We supply gear units to machine builders, who fit them into their own robot joints. They ask for a closed strain wave gear reducer with a hollow input shaft, ready to bolt between two links.

1. Ratio 100, with endless rotation.
2. Output torque: 345 N m rated at 2,000 rpm input, 738 N m in starts and stops, 1,400 N m momentarily in a collision. Input speed reaches 4,000 rpm in short moves. Work has pauses.
3. The unit alone carries the arm: 849 N m tilting moment at the output.
4. Backlash under 1 arc minute at the output.
5. The usual motor gives 5.5 N m continuously and 15 N m at peak.
6. A clear cable way of at least 40 mm right through.
7. At most 100 mm long and 9.5 kg.
8. Output link: 12 M6 bolts on a 158 mm circle, passing right through our unit; most links lie on our end face in a 180 H7 recess. Some come from the other side with a 170 H7 recess, and then the bolt heads sit on our end face.
9. Fixed link: 16 M6 bolts on a 122 mm circle, screwed into our unit; it locates by a 96 H7 bore or a 142 H7 recess. All link bolts are grade 12.9, tightened to 18.4 N m.
10. Motor pulley or rotor: 44 mm spigot, six M5 screws on a 52 mm circle.
11. Any attitude, 0 to 40 °C, dust and splashes. No leaks, and no regreasing.
12. 1,500 units a year. A middle-priced product: buyers compare prices, but accuracy and life decide.
13. The maker is a precision gear firm with turning, milling, gear cutting, heat treatment and grinding. Its suppliers offer castings, forgings, sheet metal, mouldings, coatings, bearings, seals and fasteners.

## Design

**What the loads ask**

At a pitch diameter of 101.6 mm, rated torque puts 345 / 0.0508 = 6.8 kN on the teeth, and a collision puts 27.6 kN. One arc minute there is only 0.015 mm, so the backlash target governs the fits. At an assumed efficiency of 75%, the motor must give 345 / 100 / 0.75 = 4.6 N m continuously and 738 / 100 / 0.75 = 9.8 N m in starts.

**A hat, so that the middle stays open**

Ratio 100 comes from 200 teeth on the flexspline and 202 in the circular spline: 200 / 2 = 100. The circular spline is fixed, and the flexspline drives the output.

A cup-shaped flexspline would be bolted at its inner end. Between its 98.17 mm bore and a 78 mm shaft bearing only 10.1 mm remains, and an M6 head alone takes 10 mm. I turn the diaphragm outward instead, like a hat brim. Its rim is clamped on the 158 mm circle that the output link already uses.

The rear shaft bearing sits in a hub that reaches 10.5 mm into the barrel. Behind the diaphragm, it would bring the 88 mm unit to about 99 mm and use up the length.

**One bearing for the whole arm**

Two radial bearing rows within a 36 mm width would stand about 20 mm apart and take the tilting moment as 849 / 0.020 = 42 kN each. A crossed roller bearing takes it over its 133 mm roller circle: 2 × 849 / 0.133 = 12.8 kN, against a static rating of 81.6 kN. I buy it preloaded, 104 × 170 × 36 mm, with bolt holes and pilot finished.

**A wall that bends twice a turn**

The cam lifts the pitch circle by 0.5 mm at two opposite places. Under the teeth the wall is (100.35 − 98.17) / 2 = 1.09 mm, and ovalising bends it most at the open end, where the lift reaches 0.59 mm: 210,000 × 0.545 × 3 × 0.59 / 49.6² = 82 MPa before any notch effect. The barrel and diaphragm are 0.5 mm. Rated torque shears the barrel by 345,000 / (2π × 49.3² × 0.5) = 45 MPa, a collision by 183 MPa. The bend into the diaphragm is worst: I estimate 210 MPa of reversed stress against an endurance of 370 MPa, still to be tested.

The flexspline is 42CrMo4, bought as a quenched and tempered ring. It is turned with its wall left thick, ground inside, hobbed, then ground thin on an arbor. That order keeps the wall stiff under the hob.

The barrel cones on the cam, so the lift grows from 0.39 mm at the rear of the teeth to 0.59 mm at the open end. Parallel teeth would bear at the open end only. The extra 0.2 mm of lift closes the gap by about 2 × 0.2 × tan 20° = 0.15 mm, so each flank falls away by 0.25° along the 18 mm face.

The circular spline is ductile iron, whose graphite helps where the grease film is thin. Its teeth run right through, so a broach cuts all 202 together. Shaping them tooth by tooth would be slower at 1,500 a year.

**The cam and its shaft**

The cam is part of the shaft, so it can be ground with the bearing seats. The shaft is 42CrMo4 tube with a 44 mm bore, turned, milled, induction hardened and ground between centres. The long axis of the cam is held to ±0.004 mm, because lift sets the backlash.

A shaft that runs in seals needs its own bearings. Each cover holds one 60 × 78 × 10 mm ball bearing. In a collision the cam pushes rearward with about 2 × 1,400 / 0.1016 × 0.07 × tan 20° = 700 N, taken by the rear bearing on its shoulder. When the load drives the gear backward, the push turns forward, onto the collar, the front bearing and the shim. A ground shim of about 0.95 mm leaves 0.05 mm of end play at the front.

**Covers that stay tight when warm**

Aluminium covers would save about 1.5 kg. But over 50 K an aluminium bore of 135 mm grows 0.08 mm more than the iron ring inside it, ten times the 0.008 mm pilot play. An M6 head at 15 kN also presses the rear cover with 15,000 / 37.8 = 400 MPa, above the yield of common aluminium alloys. C45 steel grows like the iron and bears about 600 MPa under a bolt head, and the mass limit allows it. Both covers are turned from tube and drilled. Pilot and bearing seat are finished in one holding, ground in front and fine bored at the rear.

Splashes would rust bare C45, so the covers get 0.01 mm of electroless nickel before that last holding. It adds 0.02 mm to an outside diameter. The 96, 142 and 180 mm pilots are turned smaller by as much and end at h7, while the inner pilots and bearing seats are cut after it and keep their fits.

The link bolts carry torque by friction. With 15 kN each and a friction of 0.10, the fixed side holds 16 × 15,000 × 0.10 × 0.061 = 1,464 N m and the output 12 × 15,000 × 0.10 × 0.079 = 1,422 N m. The unit's own screws only hold it together: four M6, six M5 and four M4.

**Keeping grease in**

Two shaft seals and one 132 × 146 × 7 mm output seal close the moving gaps. At 4,000 rpm the shaft seals rub at π × 0.060 × 4,000 / 60 = 12.6 m/s, so they are fluoro rubber. Four O-rings close the clamped faces, all inside the bolt circles, so every bolt hole stays dry. The unit has no cables; the builder lines the turning bore with a still tube.

**Assembly and service**

1. The rear cover, warmed by 20 K, takes its O-ring, the flexspline and the crossed roller bearing with its seal. Six screws clamp them.
2. The shaft receives the flexible bearing, collar and ball bearings, and goes in from the front, springing the barrel oval.
3. The circular spline is turned until it slips over both meshes. Its four hidden screws hold it while the end play is measured for the shim.
4. The front cover goes on, its screws tightened while the cam turns. The shaft seals follow over a sleeve.

About 120 g of grease is meant to stay in for life. Cam, flexible bearing and both gears are gauged and replaced as a matched set.

**Check against the brief**

1. Ratio and rotation: met, 100 and endless.
2. Torque and speed: to be tested. At a friction of 0.10 the bolted joints come out only 2 to 5% above 1,400 N m, which doesn't show that they hold. Their faces must be degreased, and friction and bolt tension measured before release; if these fall short, the joints need friction shims or dowels. Tooth skipping and gear life need a test. At rated load the unit sheds 963 − 723 = 240 W into the links, so it needs the pauses; how long it may run at 40 °C has to be measured and compared with the buyers' duty cycles.
3. Tilting moment: met at the bearing, with a static factor of 81.6 / 12.8 = 6.4. A link bolt sees at most 4 × 849 / (12 × 0.158) = 1.8 kN of it, against 15 kN of clamping.
4. Backlash: to be tested; I estimate 30 arc seconds. Stacked tolerances can put the cam 0.03 mm off the teeth's axis, more than mesh and bearing play surely absorb. The bands of the pilots and bearing seats must be narrowed until the stack fits; until then, such units must be caught in the run-in.
5. Motor: at the assumed 75%, 4.6 of its 5.5 N m and 9.8 of its 15 N m are needed. Efficiency is to be tested with the seals, also cold; it must reach 345 / 100 / 5.5 = 63%.
6. Cable way: met by the unit's 44 mm bore. The builder's pulley spigot and still tube both lie inside it; to leave 40 mm for cables, they may take only 2 mm a side together.
7. Length met, 88 mm. Mass met at about 8.5 kg: bearings 3.7, covers 2.4, shaft 1.05, gears 1.0, the rest with grease 0.3. My own nominal aim of 7.7 kg is missed.
8. Output link: met, with 6.6 mm through holes, a 180 h7 pilot on the rear cover and the bearing's 170 mm outer ring as pilot on the other side.
9. Fixed link: met, with M6 threads 9 mm deep and pilots of 96 and 142 h7.
10. Pulley: met. Only about 1.5 mm of wall stands on either side of the M5 threads, so a tightening torque that keeps the seal's track round has to be worked out. The shaft ends flush with the boss, so a wide pulley needs a raised hub.
11. Sealing against dust, in any attitude and from 0 to 40 °C, and grease life: to be tested. Splashes: missed. The covers are nickel plated, and the bolted joints' friction of 0.10 must still be tested on nickel. Their inner pilots are cut bare again and lie outside the O-rings, so water that creeps in can rust them. The outsides of the circular spline and the crossed roller bearing, and the shaft's ends and bore, are bare steel and iron that can rust. On pilots with 0.008 mm of play, 0.02 mm of nickel has no room. Before release, a thinner coating and the fits for it have to be worked out with the suppliers; the model doesn't have them.
12. Price: not costed. That must be done for 1,500 a year and compared with rival units.
13. Shop and suppliers: met; the bearings, seals and screws are bought.

The gear can be driven backward, so a loaded joint needs a brake at the motor. Like the motor, it is the builder's part, and our data sheet must ask for it.

design.py (build123d, millimetres) builds the pieces and their assembly, and ends with product, the parts list, where each made piece names the folder of its shop programs. Its other words: bodies: what moves as one, the first standing still; joins: how the copies of a body hold; joints: a tree, each at 0 in the pose drawn; flexible: thin and springy; couples: gears, screws, belts and cables; order: each copy with the way it comes from, and how far; show: about six seconds of the product at work; stands: false if it is held, hung or bolted down; mounted: what a wall, door or bench holds; bends: pressed aside as the other moves; part_of: the larger machine; yearly: how many are made in a year; spec: the ratings, loads, sizes and flows of such a product; tolerances: datums, sizes and fits that matter, by piece.

FILE: design.py
"""Sealed hollow-shaft strain wave reducer, size 40, ratio 100.

The front cover, the circular spline and the inner ring are bolted to the robot's link. The hollow cam shaft is the
input; the flexspline, the outer ring and the rear cover are the output. In each made piece z runs along the unit's
axis, measured from the rear face.
"""
import math

from build123d import *


# Steps along the axis
LENGTH = 88
RIM_Z = 8.5  # rear cover's seat, on which the flexspline's rim lies
RING_Z = 13  # outer ring's rear face
REAR_SKIRT_Z = 21
RING_TOP = 47
SPLINE_Z = 49  # joint of inner ring and circular spline
FRONT_SKIRT_Z = 58
SPLINE_TOP = 65
FLANGE_Z = 75  # mounting face of the fixed side
EDGE = 0.5  # chamfer of edges and lead-ins
BREAK = 0.3  # chamfer of small edges
ROOT = 0.4  # radius in the corner of a seat
PILOT_PLAY = 0.008  # the pilots are ground to close fits: a press would shrink the teeth and the preloaded raceway

# Covers, of steel: they keep their fits when the unit is warm, and bear the heads of the mounting bolts
REAR_D = 180
REAR_EDGE = 1
REAR_HUB_D = 85
REAR_FLOOR_D, REAR_FLOOR_Z, REAR_FILLET = 138, 3.5, 2  # grease room behind the diaphragm
FLANGE_D = 142
BOSS_D = 96
BOSS_FILLET = 1
WEB_D = 72  # shoulder between a shaft bearing and its seal
FRONT_ROOM_D = 104  # clears the flexspline's open end
FRONT_HUB_D, FRONT_FLOOR_Z, FRONT_FILLET = 85, 71, 1  # grease room round the front bearing

# Mounting faces of size 40: 12 x M6 on 158, 16 x M6 on 122. A pulley takes 6 x M5 on 52.
BOLT = 6
OUTPUT_PCD, OUTPUT_BOLTS = 158, 12
FIXED_PCD, FIXED_BOLTS = 122, 16
PULLEY_PCD, PULLEY_SCREWS, PULLEY_THREAD, PULLEY_DEPTH = 52, 6, 5, 8

# Metric coarse threads and ISO 4762 heads, by diameter
PITCH = {4: 0.7, 5: 0.8, 6: 1.0}
TAP_DRILL = {4: 3.3, 5: 4.2, 6: 5.0}
CLEARANCE = {4: 4.5, 5: 5.5, 6: 6.6}
HEAD = {4: 7, 5: 8.5, 6: 10}
KEY = {4: 3, 5: 4, 6: 5}
DRILL_POINT = 140
RUN_OUT = 2.5  # pitches that the drill goes past a thread

# The unit's own screws, class 12.9 with medium thread lock: thread, length, count, counterbore and its depth
FRONT_SCREW, FRONT_SCREW_L, FRONT_SCREWS, FRONT_SINK_D, FRONT_SINK = 6, 25, 4, 12, 7
REAR_SCREW, REAR_SCREW_L, REAR_SCREWS, REAR_SINK_D, REAR_SINK = 5, 16, 6, 10, 5.5
SPLINE_SCREW, SPLINE_SCREW_L, SPLINE_SCREWS, SPLINE_SINK_D, SPLINE_SINK = 4, 16, 4, 8, 5
INNER_TAP_DEPTH = 9
OUTER_TAP_DEPTH = 10

# Gear: shifted involute stub teeth on the flexspline, and two more in the circular spline
FLEX_TEETH, SPLINE_TEETH = 200, 202
RATIO = FLEX_TEETH // (SPLINE_TEETH - FLEX_TEETH)
MODULE, SHIFT, PRESSURE_ANGLE = 0.5, 1.6, 20
FLEX_PITCH_D = MODULE * (FLEX_TEETH + 2 * SHIFT)  # 101.6, the 4.0 inches of size 40
SPLINE_PITCH_D = MODULE * (SPLINE_TEETH + 2 * SHIFT)
FLEX_ROOT_D = FLEX_PITCH_D - 2.5 * MODULE
# The barrel cones on the cam, so that the teeth stand deeper in mesh toward its open end. Each flank falls away by the
# same rate, in degrees, and the whole face bears; the tips are lowered at both ends, to pass in and to clear the roots.
FLANK_TAPER = 0.25
REAR_TIP_D, FLEX_TIP_D, FRONT_TIP_D, CREST_Z = 102, 102.45, 102.2, 53
SPLINE_TIP_D, SPLINE_ROOT_D = 101.9, SPLINE_PITCH_D + 2 * MODULE
# Diameter and width of the circular spline's gaps, which open at the tips; the bent mesh keeps about 30 arc seconds of backlash
SPLINE_GAP = [(SPLINE_TIP_D - 0.1, 1.24), (102.2, 0.938), (SPLINE_ROOT_D, 0.256)]
LIFT = (SPLINE_PITCH_D - FLEX_PITCH_D) / 2  # at its long axis the cam pushes the pitch circles together
SPLINE_D = 135  # the size 40 circular spline's pilot

# Flexspline
FLEX_BORE = 98.17  # the flexible bearing's outside
FLEX_WALL = 0.5  # barrel and diaphragm; the wave bends them by 210 MPa, where the ground steel endures 370
FLEX_BEND = 3  # inside radius from barrel to diaphragm
RIM_BORE = 140
RIM_FILLET = 2
FLEX_TOP = 64.5
TOOTH_WIDTH = 18
TOOTH_RAMP = 3
TEETH_Z = FLEX_TOP - TOOTH_WIDTH
BARREL_D, DIAPHRAGM_Z = FLEX_BORE + 2 * FLEX_WALL, RING_Z - FLEX_WALL

# Crossed roller bearing of size 40 hat gears, as it is sold: hardened, ground and preloaded, with its holes, pilot and grooves
RING_D = 170
RING_BORE = 134
RING_RELIEF = 1.5  # in front of the diaphragm
INNER_D = 132
INNER_Z = 15
INNER_BORE = 104
INNER_EDGE = 1  # clears the flexspline's bend
SPIGOT_D, SPIGOT_L = 108, 4  # centres the circular spline in the inner ring
PILOT_DEPTH, PILOT_UNDERCUT_D = 6, 108.6
ROLLER_PCD, ROLLER_D, ROLLER_L, ROLLERS = 133, 8, 7.8, 50  # drawn without their spacers
ROLLER_Z = FLANGE_Z - 44
VEE = ROLLER_D / math.sqrt(2)  # from a roller's middle to the point of either raceway
RELIEF_W, RELIEF_DEPTH = 1, 0.3  # grinding relief past the raceway's point

# Cam shaft and its bearings
SHAFT_D, BORE = 60, 44
SHAFT_Z = 1  # the rear end stands back from the cover's face, clear of a link that lies on it
PRESS = 0.015  # interference of the bearing seats and the cam
TRACK_D = SHAFT_D - 0.04  # under the seals, so that the bearings pass without scoring it
UNDERCUT_W, UNDERCUT_D = 1.3, 59.4  # run-out for the grinding wheel
SHOULDER_D = 64
WAIST_D, WAIST_Z, WAIST_RAMP = 56, 25, 5  # saves mass and inertia
CAM_D, CAM_W = 71.12, 14.48  # bore and width of the size 40 flexible bearing
CAM_Z = SPLINE_Z
BALL_Z = CAM_Z + CAM_W / 2
CAM_TOP = CAM_Z + CAM_W - 0.2  # the collar bears on the flexible bearing and not on the cam
CAM_RADII = ((CAM_D + PRESS) / 2 + LIFT, (CAM_D + PRESS) / 2 - LIFT)
CAM_SHOULDER_D, CAM_SHOULDER_W = 75, 1.5
KEEPER_D, KEEPER_W, KEEPER_FILLET = 86, 2, 2  # flange that keeps the cage in
KEEPER_Z = CAM_Z - CAM_SHOULDER_W - KEEPER_W
COLLAR_DISC, COLLAR_BORE = 1.5, 60.1
FLEX_BALL, FLEX_BALLS, FLEX_GROOVE = 10.3, 23, 1.35
FLEX_BALL_PCD = (CAM_D + FLEX_BORE) / 2
BEARING_D, BEARING_W, BEARING_BALL, BEARING_BALLS = 78, 10, 4.5, 28  # 6812, 60 x 78 x 10
BEARING_ROOT = 0.2  # corner of the rear bearing's seat, under the bearing's own 0.3
FRONT_BEARING_Z, REAR_BEARING_Z = 67, 13  # the rear one takes the cam's thrust, 700 N at the momentary torque
SHIM_TOP, SHIM_D = 78, BEARING_D - 2 * ROOT
END_PLAY = 0.05  # the shim is ground to leave this on each unit
SHIM_Z = FRONT_BEARING_Z + BEARING_W + END_PLAY
HUB_TOP = REAR_BEARING_Z + BEARING_W

# Seals: lip seals TC 60 x 75 x 8 (DIN 3760) and TC 132 x 146 x 7, drawn as fitted; O-rings as bore, cord, groove width, groove depth
SHAFT_SEAL_D, SHAFT_SEAL_W = 75, 8
RING_SEAL_D, RING_SEAL_W = 146, 7
SEAL_SUNK = 0.5
SHAFT_SEAL_SEAT = SHAFT_SEAL_W + SEAL_SUNK
RING_SEAL_Z = RING_TOP - SEAL_SUNK - RING_SEAL_W
SEAL_DENTS, SEAL_DENT_PCD, SEAL_DENT = 8, 71, (0.8, 4, 0.5)
SPLINE_O_RING = (109, 1.5, 2.0, 1.15)
RIM_O_RING = (142, 2, 2.7, 1.5)


def spaced(count, start=0.0):
    return [start + 360 * k / count for k in range(count)]


def on_circle(pcd, angles):
    return [(pcd / 2 * math.cos(math.radians(a)), pcd / 2 * math.sin(math.radians(a))) for a in angles]


OUTPUT_HOLES = on_circle(OUTPUT_PCD, spaced(OUTPUT_BOLTS, 180 / OUTPUT_BOLTS))
REAR_SCREW_HOLES = on_circle(OUTPUT_PCD, spaced(REAR_SCREWS, 180 / REAR_SCREWS))
FIXED_HOLES = on_circle(FIXED_PCD, spaced(FIXED_BOLTS, 180 / FIXED_BOLTS))
FRONT_SCREW_HOLES = on_circle(FIXED_PCD, spaced(FRONT_SCREWS))
SPLINE_SCREW_HOLES = on_circle(FIXED_PCD, spaced(SPLINE_SCREWS, 180 / SPLINE_SCREWS))
PULLEY_HOLES = on_circle(PULLEY_PCD, spaced(PULLEY_SCREWS))


def C(size):
    """A chamfered corner of a section."""
    return chamfer, size


def R(size):
    """A rounded corner of a section."""
    return fillet, size


def section(*corners):
    """Half section of a turned piece through corners (diameter, z), each with its C() or R() if it has one."""
    with BuildSketch() as half:
        Polygon(*[(d / 2, z) for d, z, *_ in corners], align=None)
        for d, z, *edge in corners:
            for how, size in edge:
                how(half.vertices().sort_by_distance((d / 2, z, 0))[0], size)
    return Plane.XZ * half.sketch


def face(z, way=1):
    """The plane of a face at z that looks to the front (1) or to the rear (-1)."""
    return Plane((0, 0, z), (1, 0, 0), (0, 0, way))


def places(points, z, way=1):
    return [Pos(x, y, 0) * face(z, way).location for x, y in points]


def blind_hole(*steps, edge=BREAK):
    """Solid of a drilled hole down from z = 0: steps (diameter, depth), with a chamfered mouth and the drill's point."""
    corners, top = [(0, 0), (steps[0][0] + 2 * edge, 0)], -edge
    for d, depth in steps:
        corners += [(d, top), (d, -depth)]
        top = -depth
    point = steps[-1][0] / 2 / math.tan(math.radians(DRILL_POINT / 2))
    with BuildPart(mode=Mode.PRIVATE) as hole:
        revolve(section(*corners, (0, top - point)), Axis.Z)
    return hole.part


def tapped_hole(thread, depth, edge=BREAK):
    return blind_hole((thread, depth), (TAP_DRILL[thread], depth + RUN_OUT * PITCH[thread]), edge=edge)


def o_ring_groove(o_ring, z, way):
    """Section of the groove in a face at z that looks that way."""
    bore, _, width, depth = o_ring
    return section((bore, z), (bore + 2 * width, z), (bore + 2 * width, z - way * depth), (bore, z - way * depth))


def raceway(land_d, way):
    """Corners of the 90 degree V groove, from rear to front, in a land of that diameter; way: 1 outward, -1 inward."""
    mouth = VEE - abs(land_d - ROLLER_PCD) / 2
    flank_d = ROLLER_PCD + way * (2 * VEE - RELIEF_W)
    floor_d = ROLLER_PCD + way * 2 * (VEE + RELIEF_DEPTH)
    rear = [(land_d, -mouth), (flank_d, -RELIEF_W / 2), (floor_d, -RELIEF_W / 2)]
    return [(d, ROLLER_Z + z) for d, z in rear] + [(d, ROLLER_Z - z) for d, z in reversed(rear)]


def toothed_outline(teeth, flank):
    """Corners round a wheel with a tooth on +x; flank: (diameter, the tooth's thickness there), from root to tip."""
    sides = [(d, -thickness) for d, thickness in flank] + flank[::-1]
    return [on_circle(d, [middle + math.degrees(thickness / d)])[0] for middle in spaced(teeth) for d, thickness in sides]


def flex_outline(z):
    """The flexspline's teeth at z; they are thickest at their rear end."""
    involute = lambda angle: math.tan(angle) - angle
    pressure, reference_d = math.radians(PRESSURE_ANGLE), MODULE * FLEX_TEETH
    thickness = MODULE * (math.pi / 2 + 2 * SHIFT * math.tan(pressure)) - 2 * abs(z - TEETH_Z) * math.tan(math.radians(FLANK_TAPER))
    return toothed_outline(FLEX_TEETH, [
        (d, d * (thickness / reference_d + involute(pressure) - involute(math.acos(reference_d * math.cos(pressure) / d))))
        for d in (FLEX_ROOT_D, FLEX_PITCH_D, FLEX_PITCH_D + 2 * MODULE)])


SPLINE_OUTLINE = toothed_outline(SPLINE_TEETH, SPLINE_GAP)  # the broach


def make_front_cover():
    with BuildPart() as cover:
        revolve(section(
            (FLANGE_D, FRONT_SKIRT_Z, C(EDGE)), (FLANGE_D, FLANGE_Z, C(EDGE)), (BOSS_D, FLANGE_Z, R(BOSS_FILLET)), (BOSS_D, LENGTH, C(EDGE)),
            (SHAFT_SEAL_D, LENGTH, C(EDGE)), (SHAFT_SEAL_D, LENGTH - SHAFT_SEAL_SEAT, R(ROOT)), (WEB_D, LENGTH - SHAFT_SEAL_SEAT),
            (WEB_D, SHIM_TOP), (BEARING_D, SHIM_TOP, R(ROOT)), (BEARING_D, FRONT_BEARING_Z, C(EDGE)), (FRONT_HUB_D, FRONT_BEARING_Z),
            (FRONT_HUB_D, FRONT_FLOOR_Z, R(FRONT_FILLET)), (FRONT_ROOM_D, FRONT_FLOOR_Z, R(FRONT_FILLET)), (FRONT_ROOM_D, SPLINE_TOP, C(BREAK)),
            (SPLINE_D, SPLINE_TOP, R(ROOT)), (SPLINE_D, FRONT_SKIRT_Z, C(EDGE))), Axis.Z)
        revolve(o_ring_groove(SPLINE_O_RING, SPLINE_TOP, -1), Axis.Z, mode=Mode.SUBTRACT)
        with Locations(*places(FIXED_HOLES, FLANGE_Z)):
            CounterSinkHole(CLEARANCE[BOLT] / 2, CLEARANCE[BOLT] / 2 + EDGE, counter_sink_angle=90)
        with Locations(*places(FRONT_SCREW_HOLES, FLANGE_Z)):
            Hole(CLEARANCE[FRONT_SCREW] / 2)
            CounterSinkHole(FRONT_SINK_D / 2, FRONT_SINK_D / 2 + EDGE, FRONT_SINK, 90)
    return cover.part


def make_rear_cover():
    with BuildPart() as cover:
        revolve(section(
            (REAR_D, 0, C(REAR_EDGE)), (REAR_D, REAR_SKIRT_Z, C(EDGE)), (RING_D, REAR_SKIRT_Z, C(EDGE)), (RING_D, RIM_Z, R(ROOT)),
            (REAR_FLOOR_D, RIM_Z), (REAR_FLOOR_D, REAR_FLOOR_Z, R(REAR_FILLET)), (REAR_HUB_D, REAR_FLOOR_Z, R(REAR_FILLET)),
            (REAR_HUB_D, HUB_TOP, C(EDGE)), (BEARING_D, HUB_TOP, C(EDGE)),
            (BEARING_D, REAR_BEARING_Z, R(BEARING_ROOT)), (WEB_D, REAR_BEARING_Z), (WEB_D, SHAFT_Z + SHAFT_SEAL_SEAT),
            (SHAFT_SEAL_D, SHAFT_Z + SHAFT_SEAL_SEAT, R(ROOT)), (SHAFT_SEAL_D, 0, C(EDGE))), Axis.Z)
        revolve(o_ring_groove(RIM_O_RING, RIM_Z, 1), Axis.Z, mode=Mode.SUBTRACT)
        with Locations(*places(OUTPUT_HOLES, 0, -1)):
            CounterSinkHole(CLEARANCE[BOLT] / 2, CLEARANCE[BOLT] / 2 + BREAK, counter_sink_angle=90)
        with Locations(*places(REAR_SCREW_HOLES, 0, -1)):
            Hole(CLEARANCE[REAR_SCREW] / 2)
            CounterSinkHole(REAR_SINK_D / 2, REAR_SINK_D / 2 + EDGE, REAR_SINK, 90)
    return cover.part


def make_outer_ring():
    outside = RING_D - PILOT_PLAY
    with BuildPart() as ring:
        revolve(section(
            (outside, RING_TOP, C(EDGE)), (outside, RING_Z, C(EDGE)), (RIM_BORE, RING_Z), (RING_BORE, RING_Z + RING_RELIEF),
            *raceway(RING_BORE, 1),
            (RING_BORE, RING_SEAL_Z, C(BREAK)), (RING_SEAL_D, RING_SEAL_Z, R(ROOT)), (RING_SEAL_D, RING_TOP, C(EDGE))), Axis.Z)
        revolve(o_ring_groove(RIM_O_RING, RING_Z, -1), Axis.Z, mode=Mode.SUBTRACT)
        with Locations(*places(OUTPUT_HOLES, RING_TOP)):
            CounterSinkHole(CLEARANCE[BOLT] / 2, CLEARANCE[BOLT] / 2 + EDGE, counter_sink_angle=90)
        with Locations(*places(REAR_SCREW_HOLES, RING_Z, -1)):
            add(tapped_hole(REAR_SCREW, OUTER_TAP_DEPTH), mode=Mode.SUBTRACT)
    return ring.part


def make_inner_ring():
    """The plug of the rollers' loading hole, which is ground with the raceway, is drawn as one with the ring"""
    pilot_z = SPLINE_Z - PILOT_DEPTH
    with BuildPart() as ring:
        revolve(section(
            (INNER_BORE, INNER_Z, C(INNER_EDGE)), (INNER_D, INNER_Z, C(EDGE)), *raceway(INNER_D, -1), (INNER_D, SPLINE_Z, C(EDGE)),
            (SPIGOT_D, SPLINE_Z, C(BREAK)), (SPIGOT_D, pilot_z + UNDERCUT_W), (PILOT_UNDERCUT_D, pilot_z + UNDERCUT_W),
            (PILOT_UNDERCUT_D, pilot_z), (INNER_BORE, pilot_z)), Axis.Z)
        with Locations(*places(FIXED_HOLES, SPLINE_Z)):
            add(tapped_hole(BOLT, INNER_TAP_DEPTH), mode=Mode.SUBTRACT)
        with Locations(*places(FRONT_SCREW_HOLES, SPLINE_Z)):
            add(tapped_hole(FRONT_SCREW, INNER_TAP_DEPTH), mode=Mode.SUBTRACT)
        with Locations(*places(SPLINE_SCREW_HOLES, SPLINE_Z)):
            add(tapped_hole(SPLINE_SCREW, INNER_TAP_DEPTH), mode=Mode.SUBTRACT)
    return ring.part


def make_circular_spline():
    outside, spigot, foot = SPLINE_D - PILOT_PLAY, SPIGOT_D - PILOT_PLAY, SPLINE_Z - SPIGOT_L
    with BuildPart() as spline:
        revolve(section(
            (SPLINE_TIP_D, foot, C(BREAK)), (spigot, foot, C(BREAK)), (spigot, SPLINE_Z), (outside, SPLINE_Z, C(EDGE)),
            (outside, SPLINE_TOP, C(EDGE)), (SPLINE_TIP_D, SPLINE_TOP, C(BREAK))), Axis.Z)
        revolve(o_ring_groove(SPLINE_O_RING, SPLINE_Z, -1), Axis.Z, mode=Mode.SUBTRACT)
        with Locations(*places(FIXED_HOLES, SPLINE_TOP), *places(FRONT_SCREW_HOLES, SPLINE_TOP)):
            CounterSinkHole(CLEARANCE[BOLT] / 2, CLEARANCE[BOLT] / 2 + BREAK, counter_sink_angle=90)
        with Locations(*places(SPLINE_SCREW_HOLES, SPLINE_TOP)):
            CounterBoreHole(CLEARANCE[SPLINE_SCREW] / 2, SPLINE_SINK_D / 2, SPLINE_SINK)
        with BuildSketch(Plane.XY.offset(foot)):
            Polygon(*SPLINE_OUTLINE, align=None)
        extrude(amount=SPLINE_TOP - foot, mode=Mode.SUBTRACT)
    return spline.part


def make_flexspline():
    """Round, as it is made. The cam springs its open end out by LIFT at the long axis, and in by as much at the short one."""
    outside, run_out = RING_D - PILOT_PLAY, TEETH_Z - TOOTH_RAMP
    with BuildPart() as flexspline:
        revolve(section(
            (outside, RIM_Z, C(EDGE)), (outside, RING_Z, C(BREAK)), (BARREL_D, RING_Z, R(FLEX_BEND)), (BARREL_D, run_out),
            (REAR_TIP_D, TEETH_Z), (FLEX_TIP_D, CREST_Z), (FRONT_TIP_D, FLEX_TOP, C(BREAK)), (FLEX_BORE, FLEX_TOP, C(EDGE)),
            (FLEX_BORE, DIAPHRAGM_Z, R(FLEX_BEND + FLEX_WALL)), (RIM_BORE, DIAPHRAGM_Z, R(RIM_FILLET)), (RIM_BORE, RIM_Z, C(BREAK))), Axis.Z)
        with Locations(*places(OUTPUT_HOLES, RIM_Z, -1)):
            Hole(CLEARANCE[BOLT] / 2)
        with Locations(*places(REAR_SCREW_HOLES, RIM_Z, -1)):
            Hole(CLEARANCE[REAR_SCREW] / 2)
        with BuildPart(mode=Mode.SUBTRACT):  # what the hob takes
            with Locations((0, 0, (run_out + FLEX_TOP) / 2)):
                Cylinder(SPIGOT_D / 2, FLEX_TOP - run_out)
            for z in (run_out, TEETH_Z, FLEX_TOP):
                with BuildSketch(Plane.XY.offset(z)):
                    Polygon(*flex_outline(z), align=None)
            loft(ruled=True, mode=Mode.SUBTRACT)
    return flexspline.part


def make_cam_shaft():
    seat, front_seat_top = SHAFT_D + PRESS, FRONT_BEARING_Z + BEARING_W
    with BuildPart() as shaft:
        revolve(section(
            (BORE, SHAFT_Z, C(EDGE)), (TRACK_D, SHAFT_Z, C(EDGE)), (TRACK_D, REAR_BEARING_Z - 1), (seat, REAR_BEARING_Z), (seat, HUB_TOP - UNDERCUT_W),
            (UNDERCUT_D, HUB_TOP - UNDERCUT_W), (UNDERCUT_D, HUB_TOP), (SHOULDER_D, HUB_TOP, C(BREAK)),
            (SHOULDER_D, WAIST_Z), (WAIST_D, WAIST_Z + WAIST_RAMP), (WAIST_D, KEEPER_Z, R(KEEPER_FILLET)),
            (KEEPER_D, KEEPER_Z, C(BREAK)), (KEEPER_D, KEEPER_Z + KEEPER_W, C(BREAK)),
            (CAM_SHOULDER_D, KEEPER_Z + KEEPER_W, R(ROOT)), (CAM_SHOULDER_D, CAM_Z), (UNDERCUT_D, CAM_Z),
            (UNDERCUT_D, CAM_TOP + UNDERCUT_W), (seat, CAM_TOP + UNDERCUT_W), (seat, front_seat_top), (TRACK_D, front_seat_top + 1),
            (TRACK_D, LENGTH, C(EDGE)), (BORE, LENGTH, C(EDGE))), Axis.Z)
        with BuildSketch(Plane.XY.offset(CAM_Z)):  # the cam, its long axis along x
            Ellipse(*CAM_RADII)
            Circle(UNDERCUT_D / 2, mode=Mode.SUBTRACT)
        extrude(amount=CAM_TOP - CAM_Z)
        chamfer(shaft.edges().filter_by(GeomType.ELLIPSE).sort_by(Axis.Z)[-1], BREAK)
        with Locations(*places(PULLEY_HOLES, LENGTH)):
            add(tapped_hole(PULLEY_THREAD, PULLEY_DEPTH, EDGE), mode=Mode.SUBTRACT)
    return shaft.part


def make_collar():
    z = CAM_Z + CAM_W
    with BuildPart() as collar:
        revolve(section(
            (COLLAR_BORE, z, C(BREAK)), (CAM_SHOULDER_D, z, C(BREAK)), (CAM_SHOULDER_D, z + COLLAR_DISC, C(BREAK)),
            (SHOULDER_D, z + COLLAR_DISC, R(ROOT)), (SHOULDER_D, FRONT_BEARING_Z, C(BREAK)), (COLLAR_BORE, FRONT_BEARING_Z, C(BREAK))), Axis.Z)
    return collar.part


def make_shim():
    with BuildPart() as shim:
        with BuildSketch(Plane.XY.offset(SHIM_Z)):
            Circle(SHIM_D / 2)
            Circle(WEB_D / 2, mode=Mode.SUBTRACT)
        extrude(amount=SHIM_TOP - SHIM_Z)
    return shim.part


def flexible_ring(bore, outside):
    """A ring of the flexible bearing, oval as it sits on the cam; its middle plane is z = 0."""
    with BuildPart() as ring:
        with BuildSketch():
            Ellipse(outside / 2 + LIFT, outside / 2 - LIFT)
            Ellipse(bore / 2 + LIFT, bore / 2 - LIFT, mode=Mode.SUBTRACT)
        extrude(amount=CAM_W / 2, both=True)
        chamfer(ring.edges().filter_by(GeomType.ELLIPSE), ROOT)
        with BuildSketch(Plane.XZ):  # the balls' groove
            with Locations((FLEX_BALL_PCD / 2 + LIFT, 0)):
                Circle(FLEX_BALL * 0.502)
        sweep(path=Edge.make_ellipse(FLEX_BALL_PCD / 2 + LIFT, FLEX_BALL_PCD / 2 - LIFT), mode=Mode.SUBTRACT)
    return ring.part


def make_flexible_bearing_inner_ring():
    return flexible_ring(CAM_D, FLEX_BALL_PCD - FLEX_BALL + 2 * FLEX_GROOVE)


def make_flexible_bearing_outer_ring():
    return flexible_ring(FLEX_BALL_PCD + FLEX_BALL - 2 * FLEX_GROOVE, FLEX_BORE)


FLEX_BALL_PLACES = [on_circle(FLEX_BALL_PCD + 2 * LIFT * math.cos(math.radians(2 * a)), [a])[0] for a in spaced(FLEX_BALLS)]


def make_flexible_bearing_ball():
    with BuildPart() as ball:
        Sphere(FLEX_BALL / 2)
    return ball.part


def make_flexible_bearing_cage():
    back, prongs = -CAM_W / 2 - 0.5, 2.5
    with BuildPart() as cage:
        revolve(section((FLEX_BALL_PCD - 3, back), (FLEX_BALL_PCD + 4, back), (FLEX_BALL_PCD + 4, prongs), (FLEX_BALL_PCD - 3, prongs)), Axis.Z)
        with PolarLocations(FLEX_BALL_PCD / 2, FLEX_BALLS):
            Cylinder(FLEX_BALL / 2 + 0.1, FLEX_BALL, rotation=(0, 90, 0), mode=Mode.SUBTRACT)
    return cage.part


BEARING_PCD = (SHAFT_D + BEARING_D) / 2


def bearing_ring(bore, outside):
    with BuildPart() as ring:
        revolve(section((bore, 0, C(BREAK)), (outside, 0, C(BREAK)), (outside, BEARING_W, C(BREAK)), (bore, BEARING_W, C(BREAK))), Axis.Z)
        with Locations((0, 0, BEARING_W / 2)):
            Torus(BEARING_PCD / 2, BEARING_BALL * 0.51, mode=Mode.SUBTRACT)
    return ring.part


def make_bearing_inner_ring():
    return bearing_ring(SHAFT_D, BEARING_PCD - BEARING_BALL * 0.6)


def make_bearing_outer_ring():
    return bearing_ring(BEARING_PCD + BEARING_BALL * 0.6, BEARING_D)


def make_bearing_balls():
    with BuildPart() as balls:
        with BuildSketch(Plane.XZ):  # the cage
            with Locations((BEARING_PCD / 2, BEARING_W / 2 + BEARING_BALL * 0.2)):
                Rectangle(BEARING_BALL * 0.35, BEARING_BALL * 0.8)
        revolve(axis=Axis.Z)
        with Locations((0, 0, BEARING_W / 2)):
            with PolarLocations(BEARING_PCD / 2, BEARING_BALLS):
                Sphere(BEARING_BALL / 2)
    return balls.part


def make_roller():
    with BuildPart() as roller:
        Cylinder(ROLLER_D / 2, ROLLER_L)
        chamfer(roller.edges().filter_by(GeomType.CIRCLE), ROOT)
    return roller.part


def lip_seal(shaft, outside, width, face_corners):
    """Type TC, as it sits on its shaft: the air side on z = 0, the sprung lip toward -z. Corners are (height over the shaft, depth)."""
    high = (outside - shaft) / 2
    case = [(high, 0, C(BREAK)), (high, width - 0.8), (high - 0.4, width), (high - 1.6, width), (high - 1.6, 2.4), (2.4, 2.4)]
    lip = [(2, 3.2), (2.2, width - 3.4), (2.2, width - 1.6), (2.8, width - 1.3), (2.6, width - 0.5), (1.6, width - 0.5), (0, width - 2.2), (1.2, 2.4)]
    dust_lip = [(1.2, 1.4), (0, 0.6), (0, 0)]
    with BuildPart(mode=Mode.PRIVATE) as seal:
        revolve(section(*[(shaft + 2 * h, -depth, *edge) for h, depth, *edge in case + lip + dust_lip + face_corners]), Axis.Z)
        with Locations((0, 0, 2.5 - width)):  # the garter spring, as one with the rubber and its steel case
            Torus(shaft / 2 + 2.7, 0.7)
    return seal.part


def make_shaft_seal():
    with BuildPart() as seal:
        add(lip_seal(TRACK_D, SHAFT_SEAL_D, SHAFT_SEAL_W, [(2.2, 0.7), (2.8, 0), (5.4, 0), (5.9, 0.1), (6.4, 0)]))
        with BuildSketch():  # dents in the face
            with PolarLocations(SEAL_DENT_PCD / 2, SEAL_DENTS):
                Rectangle(*SEAL_DENT[:2])
        extrude(amount=-SEAL_DENT[2], mode=Mode.SUBTRACT)
    return seal.part


def make_output_seal():
    return lip_seal(INNER_D, RING_SEAL_D, RING_SEAL_W, [(2, 0.7), (2.4, 0), (5.8, 0), (6.1, 0.15), (6.4, 0)])


def o_ring(sizes):
    bore, cord, *_ = sizes
    with BuildPart() as ring:
        Torus((bore + cord) / 2, cord / 2)
    return ring.part


def make_spline_o_ring():
    return o_ring(SPLINE_O_RING)


def make_rim_o_ring():
    return o_ring(RIM_O_RING)


def cap_screw(d, length):
    with BuildPart() as screw:
        revolve(section((0, -length), (d, -length, C(d / 10)), (d, 0), (HEAD[d], 0), (HEAD[d], d, R(d / 10)), (0, d)), Axis.Z)
        with BuildSketch(Plane.XY.offset(d)):
            RegularPolygon(KEY[d] / 2, 6, major_radius=False)
        extrude(amount=-0.55 * d, mode=Mode.SUBTRACT)
    return screw.part


def make_front_screw():
    return cap_screw(FRONT_SCREW, FRONT_SCREW_L)


def make_rear_screw():
    return cap_screw(REAR_SCREW, REAR_SCREW_L)


def make_spline_screw():
    return cap_screw(SPLINE_SCREW, SPLINE_SCREW_L)


# The unit lies with its axis along x, the front to the right; the cam's long axis stands upright.
AXIS_HEIGHT = REAR_D / 2
UNIT = Plane((0, 0, AXIS_HEIGHT), (0, 0, 1), (1, 0, 0)).location
CAM_MIDDLE = UNIT * Pos(0, 0, BALL_Z)

if __name__ == "__main__":
    roller, ball = make_roller(), make_flexible_bearing_ball()
    inner_ring, outer_ring, balls = make_bearing_inner_ring(), make_bearing_outer_ring(), make_bearing_balls()
    shaft_seal, spline_o_ring, rim_o_ring = make_shaft_seal(), make_spline_o_ring(), make_rim_o_ring()
    front_screw, rear_screw, spline_screw = make_front_screw(), make_rear_screw(), make_spline_screw()
    assembly = Compound(children=[
        UNIT * make_front_cover(),  # Front cover-1
        UNIT * make_circular_spline(),  # Circular spline-1
        UNIT * make_inner_ring(),  # Inner ring-1
        *[UNIT * Rot(0, 0, a) * Pos(ROLLER_PCD / 2, 0, ROLLER_Z) * Rot(0, 45 * (-1) ** k, 0) * roller for k, a in enumerate(spaced(ROLLERS))],  # Roller
        UNIT * make_outer_ring(),  # Outer ring-1
        UNIT * make_flexspline(),  # Flexspline-1
        UNIT * make_rear_cover(),  # Rear cover-1
        UNIT * make_cam_shaft(),  # Cam shaft-1
        UNIT * make_collar(),  # Collar-1
        CAM_MIDDLE * make_flexible_bearing_inner_ring(),  # Flexible bearing inner ring-1
        CAM_MIDDLE * make_flexible_bearing_outer_ring(),  # Flexible bearing outer ring-1
        CAM_MIDDLE * make_flexible_bearing_cage(),  # Flexible bearing cage-1
        *[CAM_MIDDLE * Pos(x, y, 0) * ball for x, y in FLEX_BALL_PLACES],  # Flexible bearing ball
        *[UNIT * Pos(0, 0, z) * inner_ring for z in (FRONT_BEARING_Z, REAR_BEARING_Z)],  # Bearing inner ring
        *[UNIT * Pos(0, 0, z) * outer_ring for z in (FRONT_BEARING_Z, REAR_BEARING_Z)],  # Bearing outer ring
        *[UNIT * Pos(0, 0, z) * balls for z in (FRONT_BEARING_Z, REAR_BEARING_Z)],  # Bearing balls
        UNIT * make_shim(),  # Shim-1
        UNIT * face(LENGTH - SEAL_SUNK).location * Rot(0, 0, 18) * shaft_seal,  # Shaft seal-1
        UNIT * face(SHAFT_Z + SEAL_SUNK, -1).location * shaft_seal,  # Shaft seal-2
        UNIT * face(RING_TOP - SEAL_SUNK).location * make_output_seal(),  # Output seal-1
        *[UNIT * Pos(0, 0, z + SPLINE_O_RING[3] / 2) * spline_o_ring for z in (SPLINE_Z, SPLINE_TOP)],  # Spline O-ring
        *[UNIT * Pos(0, 0, z + RIM_O_RING[3] / 2) * rim_o_ring for z in (RING_Z, RIM_Z - RIM_O_RING[3])],  # Rim O-ring
        *[UNIT * place * front_screw for place in places(FRONT_SCREW_HOLES, FLANGE_Z - FRONT_SINK)],  # Front screw
        *[UNIT * place * spline_screw for place in places(SPLINE_SCREW_HOLES, SPLINE_TOP - SPLINE_SINK)],  # Spline screw
        *[UNIT * place * rear_screw for place in places(REAR_SCREW_HOLES, REAR_SINK, -1)],  # Rear screw
    ])


def copies(name, count):
    return [f"{name}-{k + 1}" for k in range(count)]


def fit(d, z, size, **more):
    return {"at": [d / 2, 0, z], "size": size, **more}


def groove_floor(o_ring, z, way):
    bore, _, width, depth = o_ring
    return {"at": [(bore + width) / 2, 0, z - way * depth], "place": 0.05}


def threads(thread, points, z, depth):
    return [{"male": False, "d": thread, "pitch": PITCH[thread], "from": [x, y, z], "to": [x, y, z + depth]} for x, y in points]


RATED_TORQUE, MOMENTARY_TORQUE, TILTING_MOMENT = 345, 1400, 849  # N m at the output; 738 in starts and stops
EFFICIENCY = 0.75  # at rated torque and 2000 rpm in
SEAT_BAND = [-0.013, 0]  # makes the bearing seats 60 k5
PILOT_BAND, PILOT_BORE_BAND, CAM_BAND = [-0.006, 0.006], [0, 0.012], [-0.004, 0.004]
IN_LINE = 0.008  # position of what is ground in one holding
FRONT, REAR = [1, 0, 0], [-1, 0, 0]
OUTPUT_BEARING = ["Inner ring-1", "Outer ring-1", *copies("Roller", ROLLERS)]
OUTPUT_BEARING_NAME = f"crossed roller bearing SHF-40, {INNER_BORE} x {RING_D} x {SPLINE_Z - RING_Z}, P4, preloaded, 43.3 kN, static 81.6 kN"
FLEXIBLE_BEARING = ["Flexible bearing inner ring-1", "Flexible bearing outer ring-1", "Flexible bearing cage-1", *copies("Flexible bearing ball", FLEX_BALLS)]
FLEXIBLE_BEARING_NAME = f"flexible ball bearing for size 40, {CAM_D} x {FLEX_BORE} x {CAM_W}"
BEARING_NAME = "thin section bearing 60 x 78 x 10, radial, 11.4 kN, 6812 C3"

product = {
    "name": "Sealed hollow-shaft strain wave reducer, size 40, ratio 100",
    "yearly": 1500,
    "pieces": {
        "Front cover": {"folder": "front_cover", "material": "steel C45", "finish": "nickel plated bright steel"},
        "Rear cover": {"folder": "rear_cover", "material": "steel C45", "finish": "nickel plated bright steel"},
        "Circular spline": {"folder": "circular_spline", "material": "ductile iron", "finish": "bright steel"},
        "Flexspline": {"folder": "flexspline", "material": "alloy steel 42CrMo4", "finish": "bright steel", "flexible": True},  # its clamped rim is stiff
        "Cam shaft": {"folder": "cam_shaft", "material": "alloy steel 42CrMo4", "finish": "oiled bright steel"},
        "Collar": {"folder": "collar", "material": "steel C45", "finish": "bright steel"},
        "Shim": {"folder": "shim", "material": "steel C45", "finish": "ground steel"},
        "Outer ring": {"bought": OUTPUT_BEARING_NAME, "material": "bearing steel", "finish": "bright steel", "grams": 1900,
                       "threads": threads(REAR_SCREW, REAR_SCREW_HOLES, RING_Z, OUTER_TAP_DEPTH)},
        "Inner ring": {"bought": OUTPUT_BEARING_NAME, "material": "bearing steel", "finish": "bright steel", "grams": 1210,
                       "threads": threads(BOLT, FIXED_HOLES, SPLINE_Z, -INNER_TAP_DEPTH) + threads(FRONT_SCREW, FRONT_SCREW_HOLES, SPLINE_Z, -INNER_TAP_DEPTH)
                       + threads(SPLINE_SCREW, SPLINE_SCREW_HOLES, SPLINE_Z, -INNER_TAP_DEPTH)},
        "Roller": {"bought": OUTPUT_BEARING_NAME, "material": "bearing steel", "finish": "ground steel", "grams": 3.05},
        "Flexible bearing inner ring": {"bought": FLEXIBLE_BEARING_NAME, "material": "bearing steel", "finish": "ground steel", "grams": 65},
        "Flexible bearing outer ring": {"bought": FLEXIBLE_BEARING_NAME, "material": "bearing steel", "finish": "ground steel", "grams": 85},
        "Flexible bearing ball": {"bought": FLEXIBLE_BEARING_NAME, "material": "bearing steel", "finish": "chrome", "grams": 4.5},
        "Flexible bearing cage": {"bought": FLEXIBLE_BEARING_NAME, "material": "PA6-GF30", "finish": "#d8c860 plastic", "grams": 6},
        "Bearing inner ring": {"bought": BEARING_NAME, "material": "bearing steel", "finish": "ground steel", "grams": 42.7},
        "Bearing outer ring": {"bought": BEARING_NAME, "material": "bearing steel", "finish": "ground steel", "grams": 48.6},
        "Bearing balls": {"bought": BEARING_NAME, "material": "steel balls in a brass cage", "finish": "brass", "grams": 11.9},
        "Shaft seal": {"bought": "rotary shaft seal TC 60 x 75 x 8, FKM", "material": "rubber FKM", "finish": "#e08420 rubber", "grams": 26},
        "Output seal": {"bought": "rotary shaft seal TC 132 x 146 x 7, FKM", "material": "rubber FKM", "finish": "#86422c rubber", "grams": 52},
        "Spline O-ring": {"bought": "ORING 109x1.5"},
        "Rim O-ring": {"bought": "ORING 142x2"},
        "Front screw": {"bought": f"ISO4762 M{FRONT_SCREW}x{FRONT_SCREW_L}", "finish": "blackened steel"},
        "Spline screw": {"bought": f"ISO4762 M{SPLINE_SCREW}x{SPLINE_SCREW_L}", "finish": "blackened steel"},
        "Rear screw": {"bought": f"ISO4762 M{REAR_SCREW}x{REAR_SCREW_L}", "finish": "blackened steel"},
    },
    # Only the oval of the flexible bearing turns with the cam: its outer ring goes with the flexspline
    "bodies": {
        "housing": ["Front cover-1"],
        "input": ["Cam shaft-1", "Collar-1", *FLEXIBLE_BEARING, *copies("Bearing inner ring", 2)],
        "output": ["Flexspline-1", "Outer ring-1", "Rear cover-1", *copies("Rear screw", REAR_SCREWS), *copies("Rim O-ring", 2),
                   "Output seal-1", "Shaft seal-2", "Bearing outer ring-2", "Bearing balls-2"],
    },
    "joins": [
        ["Flexible bearing inner ring-1", "Cam shaft-1", "press"],
        ["Bearing inner ring-1", "Cam shaft-1", "press"], ["Bearing inner ring-2", "Cam shaft-1", "press"],
        ["Shaft seal-1", "Front cover-1", "press"], ["Shaft seal-2", "Rear cover-1", "press"], ["Output seal-1", "Outer ring-1", "press"],
    ],
    "joints": [
        {"name": "input", "type": "hinge", "on": "housing", "moves": "input", "at": [BALL_Z, 0, AXIS_HEIGHT], "axis": FRONT},
        {"name": "output", "type": "hinge", "on": "housing", "moves": "output", "at": [ROLLER_Z, 0, AXIS_HEIGHT], "axis": FRONT},
    ],
    # The cam presses the flexspline, through that ring, into the teeth of the fixed circular spline; that mesh makes the ratio
    "couples": [{"follows": "output", "drive": "input", "ratio": -1 / RATIO, "between": ["Flexspline-1", "Flexible bearing outer ring-1"]}],
    # The cam alone bends the flexspline. Drawn round, its tips cross the circular spline's at the short axis, where bent they pass clear
    "bends": [["Flexspline-1", "Flexible bearing outer ring-1"], ["Flexspline-1", "Circular spline-1"]],
    # The flexspline is centred and clamped before the cam goes in, and the circular spline comes over teeth that are already oval.
    "order": [
        {"put": ["Rear cover-1"]},  # 20 K warmer than the rest, which opens its pilot by 0.04: cold, it is a transition fit
        {"put": ["Rim O-ring-2"], "from": FRONT, "travel": 20},
        {"put": ["Flexspline-1"], "from": FRONT, "travel": 20},
        {"group": "output bearing", "steps": [
            {"put": OUTPUT_BEARING},
            {"put": ["Output seal-1"], "from": FRONT, "travel": 15},
            {"put": ["Rim O-ring-1"], "from": REAR, "travel": 10}]},
        {"put": ["@output bearing"], "from": FRONT, "travel": 60},
        {"put": copies("Rear screw", REAR_SCREWS), "from": REAR, "travel": 30},
        {"group": "wave generator", "steps": [
            {"put": ["Cam shaft-1"]},
            {"put": FLEXIBLE_BEARING, "from": FRONT, "travel": 45},
            {"put": ["Collar-1"], "from": FRONT, "travel": 30},
            {"put": ["Bearing inner ring-1", "Bearing balls-1", "Bearing outer ring-1"], "from": FRONT, "travel": 30},
            {"put": ["Bearing inner ring-2", "Bearing balls-2", "Bearing outer ring-2"], "from": REAR, "travel": 30}]},
        # Teeth, bearings and barrel get 120 g of strain wave grease, which is not drawn
        {"put": ["@wave generator"], "from": FRONT, "travel": 70},  # it springs the barrel oval, and stops on the rear bearing's seat
        {"group": "spline", "steps": [{"put": ["Circular spline-1"]}, {"put": ["Spline O-ring-1"], "from": REAR, "travel": 10}]},
        {"put": ["@spline"], "from": FRONT, "travel": 50},  # turned until it slips into both meshes; the inner ring is then turned to its holes
        {"put": copies("Spline screw", SPLINE_SCREWS), "from": FRONT, "travel": 30},
        {"group": "front", "steps": [{"put": ["Front cover-1"]}, {"put": ["Shim-1", "Spline O-ring-2"], "from": REAR, "travel": 25}]},  # grease holds both in
        {"put": ["@front"], "from": FRONT, "travel": 35},
        {"put": copies("Front screw", FRONT_SCREWS), "from": FRONT, "travel": 50},  # tightened while the cam turns and centres the cover in its play
        {"put": ["Shaft seal-1"], "from": FRONT, "travel": 15},  # both go on over a sleeve
        {"put": ["Shaft seal-2"], "from": REAR, "travel": 15},
    ],
    "show": [{"move": {"input": 360}, "seconds": 2}, {"move": {"input": 180 * RATIO}, "seconds": 4}],
    # Motor, brake, encoder and cables are the robot builder's; the cables pass through the bore in a still tube.
    "stands": False,
    "mounted": ["Front cover-1"],
    "part_of": "robot joint",
    # Cam, flexible bearing, flexspline and circular spline are gauged and matched as a set, to hold the backlash.
    # The pilots leave the cam within 0.01 of the teeth's axis as a rule; it floats on the play of its bearings, and the two meshes centre it.
    # The covers' sizes hold over 0.01 of electroless nickel; their inner pilots and bearing seats are cut after it.
    "tolerances": {
        "Front cover": {"general": "ISO 2768-mK", "datums": [[SPLINE_D / 2 - 1.5, 0, SPLINE_TOP], [SPLINE_D / 2, 0, FRONT_SKIRT_Z + 3]], "features": [
            fit(SPLINE_D, FRONT_SKIRT_Z + 3, PILOT_BORE_BAND), fit(BEARING_D, FRONT_BEARING_Z + 5, "H6", position=IN_LINE), fit(SHAFT_SEAL_D, LENGTH - 4, "H8"),
            fit(FLANGE_D, FLANGE_Z - 3, "h7", position=0.04), fit(BOSS_D, LENGTH - 4, "h7", position=0.04), groove_floor(SPLINE_O_RING, SPLINE_TOP, -1)]},
        "Rear cover": {"general": "ISO 2768-mK", "datums": [[OUTPUT_PCD / 2, 0, RIM_Z], [RING_D / 2, 0, RING_Z + 3]], "features": [
            fit(RING_D, RING_Z + 3, "JS7"), fit(BEARING_D, REAR_BEARING_Z + 5, "H7", position=2 * IN_LINE), fit(SHAFT_SEAL_D, 4, "H8"),
            fit(REAR_D, 4, "h7", position=0.04), groove_floor(RIM_O_RING, RIM_Z, 1)]},
        "Circular spline": {"general": "ISO 2768-fH", "features": [  # both are ground on an arbor in the teeth
            fit(SPLINE_D - PILOT_PLAY, FRONT_SKIRT_Z + 3, PILOT_BAND, position=IN_LINE), fit(SPIGOT_D - PILOT_PLAY, SPLINE_Z - 2, PILOT_BAND, position=IN_LINE),
            groove_floor(SPLINE_O_RING, SPLINE_Z, -1)]},
        "Flexspline": {"general": "ISO 2768-fH", "datums": [[OUTPUT_PCD / 2, 0, RING_Z], [FLEX_BORE / 2, 0, BALL_Z]], "features": [
            fit(FLEX_BORE, BALL_Z, PILOT_BORE_BAND, ra=0.4), fit(RING_D - PILOT_PLAY, RIM_Z + 2, PILOT_BAND, position=IN_LINE),
            fit(BARREL_D, ROLLER_Z, "js7", position=0.01, ra=0.4), {"at": [(BARREL_D + RIM_BORE) / 4, 0, DIAPHRAGM_Z], "place": 0.02, "ra": 0.4}]},
        "Cam shaft": {"general": "ISO 2768-fH", "features": [
            fit(SHAFT_D + PRESS, REAR_BEARING_Z + 5, SEAT_BAND, ra=0.4), fit(SHAFT_D + PRESS, FRONT_BEARING_Z + 5, SEAT_BAND, ra=0.4),
            fit(2 * CAM_RADII[0], BALL_Z, CAM_BAND, position=IN_LINE, ra=0.4),  # the cam, over its long axis and to the bearing seats
            fit(TRACK_D, SHAFT_Z + 4, "js7", ra=0.4), fit(TRACK_D, LENGTH - 4, "js7", ra=0.4), fit(BORE, LENGTH - 4, "H8")]},
    },
    # At rated load it sheds 240 W, through its flanges into the robot's links and with pauses; the top speed is for short moves.
    "spec": {
        "grams": 7700, "size": [LENGTH, REAR_D, REAR_D], "rpm": 4000,
        "mates": [["Outer ring-1", f"PCD {OUTPUT_PCD}"], ["Front cover-1", f"PCD {FIXED_PCD}"], ["Cam shaft-1", f"PCD {PULLEY_PCD}"]],
        "work": [{"drive": "input", "by": "motor", "out": "output", "newtons": RATED_TORQUE * 1000, "rated": RATED_TORQUE * 1000 / RATIO / EFFICIENCY}],
        "loads": [{"joint": "output", "newton_metres": MOMENTARY_TORQUE},  # in service the robot builder's 28 bolts carry it, by friction
                  # the tilting moment, as one force at the bolt circle
                  {"on": "Outer ring-1", "newtons": TILTING_MOMENT * 1000 / OUTPUT_PCD * 2, "way": FRONT, "at": [RING_TOP, 0, AXIS_HEIGHT + OUTPUT_PCD / 2]}],
    },
}
